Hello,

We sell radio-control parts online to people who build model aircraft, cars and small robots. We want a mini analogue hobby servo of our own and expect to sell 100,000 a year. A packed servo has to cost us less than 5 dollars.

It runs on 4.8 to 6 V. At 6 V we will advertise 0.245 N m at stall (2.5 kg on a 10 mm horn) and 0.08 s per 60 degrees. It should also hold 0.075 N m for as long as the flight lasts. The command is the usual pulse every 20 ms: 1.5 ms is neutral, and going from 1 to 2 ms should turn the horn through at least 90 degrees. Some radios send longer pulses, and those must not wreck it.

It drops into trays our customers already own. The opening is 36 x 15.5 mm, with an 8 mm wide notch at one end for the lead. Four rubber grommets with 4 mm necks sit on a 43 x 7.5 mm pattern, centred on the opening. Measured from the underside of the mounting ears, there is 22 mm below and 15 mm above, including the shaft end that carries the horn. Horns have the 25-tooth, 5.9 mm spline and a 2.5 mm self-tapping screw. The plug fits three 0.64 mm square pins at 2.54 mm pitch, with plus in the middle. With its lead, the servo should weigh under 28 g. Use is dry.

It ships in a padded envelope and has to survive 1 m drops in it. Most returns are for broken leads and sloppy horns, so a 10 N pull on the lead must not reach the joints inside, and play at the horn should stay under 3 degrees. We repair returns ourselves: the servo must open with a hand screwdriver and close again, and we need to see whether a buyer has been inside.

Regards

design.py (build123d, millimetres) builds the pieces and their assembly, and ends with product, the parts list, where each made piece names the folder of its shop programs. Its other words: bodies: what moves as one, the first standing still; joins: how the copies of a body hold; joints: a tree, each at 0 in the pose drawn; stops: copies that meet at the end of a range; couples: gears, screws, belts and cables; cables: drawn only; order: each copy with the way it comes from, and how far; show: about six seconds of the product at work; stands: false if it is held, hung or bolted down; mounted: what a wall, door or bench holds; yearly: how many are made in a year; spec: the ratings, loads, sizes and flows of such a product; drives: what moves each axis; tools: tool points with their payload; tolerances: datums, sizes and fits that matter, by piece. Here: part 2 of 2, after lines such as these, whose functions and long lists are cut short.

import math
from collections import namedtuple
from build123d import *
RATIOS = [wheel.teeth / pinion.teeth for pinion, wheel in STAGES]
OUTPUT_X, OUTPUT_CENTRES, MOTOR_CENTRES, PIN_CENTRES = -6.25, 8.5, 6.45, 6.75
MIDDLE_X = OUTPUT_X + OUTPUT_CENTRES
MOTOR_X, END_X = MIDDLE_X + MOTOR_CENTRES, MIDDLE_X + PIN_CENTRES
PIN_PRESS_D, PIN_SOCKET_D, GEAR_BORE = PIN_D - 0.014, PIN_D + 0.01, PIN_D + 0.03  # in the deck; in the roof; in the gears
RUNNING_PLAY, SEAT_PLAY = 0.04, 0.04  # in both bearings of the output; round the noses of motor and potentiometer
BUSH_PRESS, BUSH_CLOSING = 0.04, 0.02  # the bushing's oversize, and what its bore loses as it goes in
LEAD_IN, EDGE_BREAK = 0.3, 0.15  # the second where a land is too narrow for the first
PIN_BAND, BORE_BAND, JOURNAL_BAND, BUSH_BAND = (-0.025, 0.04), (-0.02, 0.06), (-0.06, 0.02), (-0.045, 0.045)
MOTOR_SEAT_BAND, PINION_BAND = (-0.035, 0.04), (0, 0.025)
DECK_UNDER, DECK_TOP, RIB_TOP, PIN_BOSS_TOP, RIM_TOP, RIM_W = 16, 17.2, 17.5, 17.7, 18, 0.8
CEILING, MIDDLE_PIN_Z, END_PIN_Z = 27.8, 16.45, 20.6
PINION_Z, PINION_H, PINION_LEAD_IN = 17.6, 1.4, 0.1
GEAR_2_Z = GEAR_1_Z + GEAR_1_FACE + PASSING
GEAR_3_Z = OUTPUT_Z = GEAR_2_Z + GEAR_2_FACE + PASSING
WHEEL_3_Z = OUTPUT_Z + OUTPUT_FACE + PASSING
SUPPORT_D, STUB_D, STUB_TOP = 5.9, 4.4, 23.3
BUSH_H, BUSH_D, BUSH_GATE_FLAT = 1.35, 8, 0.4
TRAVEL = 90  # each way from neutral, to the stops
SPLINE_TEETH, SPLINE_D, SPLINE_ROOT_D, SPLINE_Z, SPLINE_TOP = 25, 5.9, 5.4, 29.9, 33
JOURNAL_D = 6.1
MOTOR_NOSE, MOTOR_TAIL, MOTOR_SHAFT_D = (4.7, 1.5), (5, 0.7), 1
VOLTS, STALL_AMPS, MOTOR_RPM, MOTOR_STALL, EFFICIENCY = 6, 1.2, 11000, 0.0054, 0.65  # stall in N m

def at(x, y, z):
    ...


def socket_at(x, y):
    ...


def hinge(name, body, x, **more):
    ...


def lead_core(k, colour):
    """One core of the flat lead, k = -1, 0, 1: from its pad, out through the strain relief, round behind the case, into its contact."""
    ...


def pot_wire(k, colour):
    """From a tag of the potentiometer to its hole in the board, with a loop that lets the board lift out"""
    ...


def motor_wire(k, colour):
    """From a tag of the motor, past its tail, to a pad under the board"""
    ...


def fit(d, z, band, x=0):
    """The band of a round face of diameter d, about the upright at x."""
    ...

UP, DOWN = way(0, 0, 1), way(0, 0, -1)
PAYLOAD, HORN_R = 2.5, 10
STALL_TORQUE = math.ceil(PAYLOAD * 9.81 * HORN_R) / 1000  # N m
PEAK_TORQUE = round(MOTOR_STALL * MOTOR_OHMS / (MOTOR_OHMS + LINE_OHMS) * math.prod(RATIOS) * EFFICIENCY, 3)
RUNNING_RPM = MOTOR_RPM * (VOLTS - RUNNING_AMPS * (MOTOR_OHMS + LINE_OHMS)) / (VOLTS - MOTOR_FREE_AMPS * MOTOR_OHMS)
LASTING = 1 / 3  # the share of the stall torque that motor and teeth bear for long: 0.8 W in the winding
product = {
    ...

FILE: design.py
    "tolerances": {
        "Middle case": {"features": [
            fit(STUB_D, STUB_TOP - 1, JOURNAL_BAND, OUTPUT_X),
            fit(PIN_PRESS_D, MIDDLE_PIN_Z + 1, PIN_BAND, MIDDLE_X),
            fit(PIN_PRESS_D, END_PIN_Z + 1, PIN_BAND, END_X),
            fit(MOTOR_NOSE[0] + SEAT_PLAY, DECK_UNDER + 1, MOTOR_SEAT_BAND, MOTOR_X),
        ]},
        "Top case": {"features": [
            fit(BUSH_D, CEILING + BUSH_H / 2, BUSH_BAND, OUTPUT_X),
            *[fit(PIN_SOCKET_D, CEILING + LEAD_IN, PIN_BAND, x) for x in (MIDDLE_X, END_X)],
        ]},
        "Output gear": {"features": [fit(STUB_D + RUNNING_PLAY, 1, BORE_BAND), fit(JOURNAL_D, CEILING + BUSH_H / 2 - OUTPUT_Z, JOURNAL_BAND)]},
        "Output bushing": {"features": [fit(JOURNAL_D + RUNNING_PLAY + BUSH_CLOSING, BUSH_H / 2, BORE_BAND), fit(BUSH_D + BUSH_PRESS, BUSH_H / 2, BUSH_BAND)]},
        "Third gear": {"features": [fit(GEAR_BORE, 1, PIN_BAND)]},
        "Second gear": {"features": [fit(GEAR_BORE, WHEEL_3_Z - GEAR_2_Z, PIN_BAND)]},
        "First gear": {"features": [fit(GEAR_BORE, 1, PIN_BAND)]},
        "Motor pinion": {"features": [fit(MOTOR_SHAFT_D, PINION_H / 2, PINION_BAND)]},
    },
    "bodies": {
        "case": ["Middle case-1"],
        "output": ["Output gear-1", "Potentiometer shaft-1"],
        "third gear": ["Third gear-1"],
        "second gear": ["Second gear-1"],
        "first gear": ["First gear-1"],
        "rotor": ["Motor rotor-1", "Motor pinion-1"],
    },
    # The lead and five wires are soldered, and the contacts crimped, which joins can't name
    "joins": [
        ["Motor pinion-1", "Motor rotor-1", "press"],
        ["Middle pin-1", "Middle case-1", "press"],
        ["End pin-1", "Middle case-1", "press"],
        ["Output bushing-1", "Top case-1", "press"],
        ["Motor can-1", "Middle case-1", "glue"],
        ["Roof label-1", "Top case-1", "glue"],
        *[[f"Socket contact-{n}", "Socket housing-1", "snap"] for n in (1, 2, 3)],
    ],
    "joints": [
        hinge("output", "output", OUTPUT_X, range=[-TRAVEL, TRAVEL]),
        hinge("third gear", "third gear", MIDDLE_X),
        hinge("second gear", "second gear", END_X),
        hinge("first gear", "first gear", MIDDLE_X),
        hinge("rotor", "rotor", MOTOR_X),
    ],
    "stops": [{"joint": "output", "at": end, "between": ["Output gear-1", "Top case-1"]} for end in (-TRAVEL, TRAVEL)],
    "couples": [
        {"follows": "third gear", "drive": "output", "ratio": -RATIOS[3], "between": ["Third gear-1", "Output gear-1"]},
        {"follows": "second gear", "drive": "third gear", "ratio": -RATIOS[2], "between": ["Second gear-1", "Third gear-1"]},
        {"follows": "first gear", "drive": "second gear", "ratio": -RATIOS[1], "between": ["First gear-1", "Second gear-1"]},
        {"follows": "rotor", "drive": "first gear", "ratio": -RATIOS[0], "between": ["Motor pinion-1", "First gear-1"]},
    ],
    "drives": [{"joint": "output", "by": ["Motor can-1", "Motor rotor-1"], "rated": round(LASTING * PEAK_TORQUE, 3), "peak": PEAK_TORQUE,
                "speed": round(6 * RUNNING_RPM / math.prod(RATIOS)), "brake": False}],
    # The load hangs on the user's horn, which is no piece here, so its point is given on the output gear
    "tools": [{"on": "Output gear-1", "at": at(OUTPUT_X - HORN_R, 0, SPLINE_TOP), "payload_kg": PAYLOAD}],
    # Supply: 4.8 to 6 V from the receiver, 1.1 A at stall, by the red and black cores (26 AWG) and 3 A contacts to J1; 3.3 V, 2 mA, from U2.
    # Command: a pulse of 1 to 2 ms every 20 ms, by the white core to J1 and through a capacitor to the comparators U1.
    # Motor: from the MOSFET bridge Q2 to Q5 (1.7 A) at J2, by the red and blue wires (28 AWG). The board cuts a lasting stall to 0.4 A.
    # Red joins its plus tag to J2.1, which a longer pulse makes positive: motor and output then turn clockwise, seen from the spline.
    # Potentiometer: across 3.3 V at RV1, by the yellow, green and orange wires (32 AWG); orange, 3.3 V, is at its clockwise end.
    # There is no holding brake, fan, fuse or stop button: the drive ends when the pulses or the supply end.
    "cables": [
        lead_core(-1, "#1c1c20"), lead_core(0, "#e8452f"), lead_core(1, "#ececf0"),
        motor_wire(-1, "red"), motor_wire(1, "blue"),
        pot_wire(-1, "yellow"), pot_wire(0, "green"), pot_wire(1, "orange"),
    ],
    "order": [
        {"put": ["Middle case-1"]},
        {"put": ["Middle pin-1", "End pin-1"], "from": UP, "travel": 10},
        {"group": "motor", "steps": [{"put": ["Motor can-1", "Motor rotor-1"]}, {"put": ["Motor pinion-1"], "from": UP, "travel": 5}]},
        {"put": ["@motor"], "from": DOWN, "travel": 22},
        {"put": ["Potentiometer body-1", "Potentiometer shaft-1"], "from": DOWN, "travel": 26},
        {"put": ["Potentiometer screw-1", "Potentiometer screw-2"], "from": DOWN, "travel": 18},
        {"put": ["First gear-1"], "from": UP, "travel": 14},
        {"put": ["Second gear-1"], "from": UP, "travel": 12},
        {"put": ["Output gear-1"], "from": UP, "travel": 10},
        {"put": ["Third gear-1"], "from": UP, "travel": 14},
        {"group": "top", "steps": [{"put": ["Top case-1"]}, {"put": ["Output bushing-1"], "from": DOWN, "travel": 14}]},
        {"put": ["@top"], "from": UP, "travel": 18},
        # These two go in together, with the lead threaded and soldered; the motor's wires are soldered after them
        {"put": ["Control board-1"], "from": DOWN, "travel": 8},
        {"put": ["Strain relief-1"], "from": DOWN, "travel": 8},
        {"put": ["Bottom cover-1"], "from": DOWN, "travel": 8},
        {"put": [f"Case screw-{n}" for n in (1, 2, 3, 4)], "from": DOWN, "travel": 25},
        {"put": ["Roof label-1"], "from": UP, "travel": 6},
        # A drop of brittle lacquer then fills the cross recess of one case screw
        {"put": ["Socket housing-1"], "from": [0, 0, 1], "travel": 10},
        {"put": [f"Socket contact-{n}" for n in (1, 2, 3)], "from": [b - a for a, b in zip(socket_at(0, 0), socket_at(0, 1))], "travel": 15},
    ],
    "show": [
        {"move": {"output": 60}, "seconds": 0.8},
        {"move": {"output": -60}, "seconds": 1.2},
        {"move": {"output": 0}, "seconds": 0.6},
        {"move": {"output": 85}, "seconds": 1},
        {"move": {"output": -85}, "seconds": 1.6},
        {"move": {"output": 0}, "seconds": 0.8},
    ],
    "stands": False,
    "mounted": ["Top case-1"],
    "spec": {
        "grams": 24.5,
        "volts": VOLTS,
        # Work and loads are those at stall
        "work": [{"drive": "rotor", "by": "motor", "out": "output", "travel": 2 * TRAVEL, "newtons": 1000 * STALL_TORQUE, "rated": 1000 * MOTOR_STALL}],
        "loads": [{"joint": "output", "newton_metres": STALL_TORQUE}],
    },
}
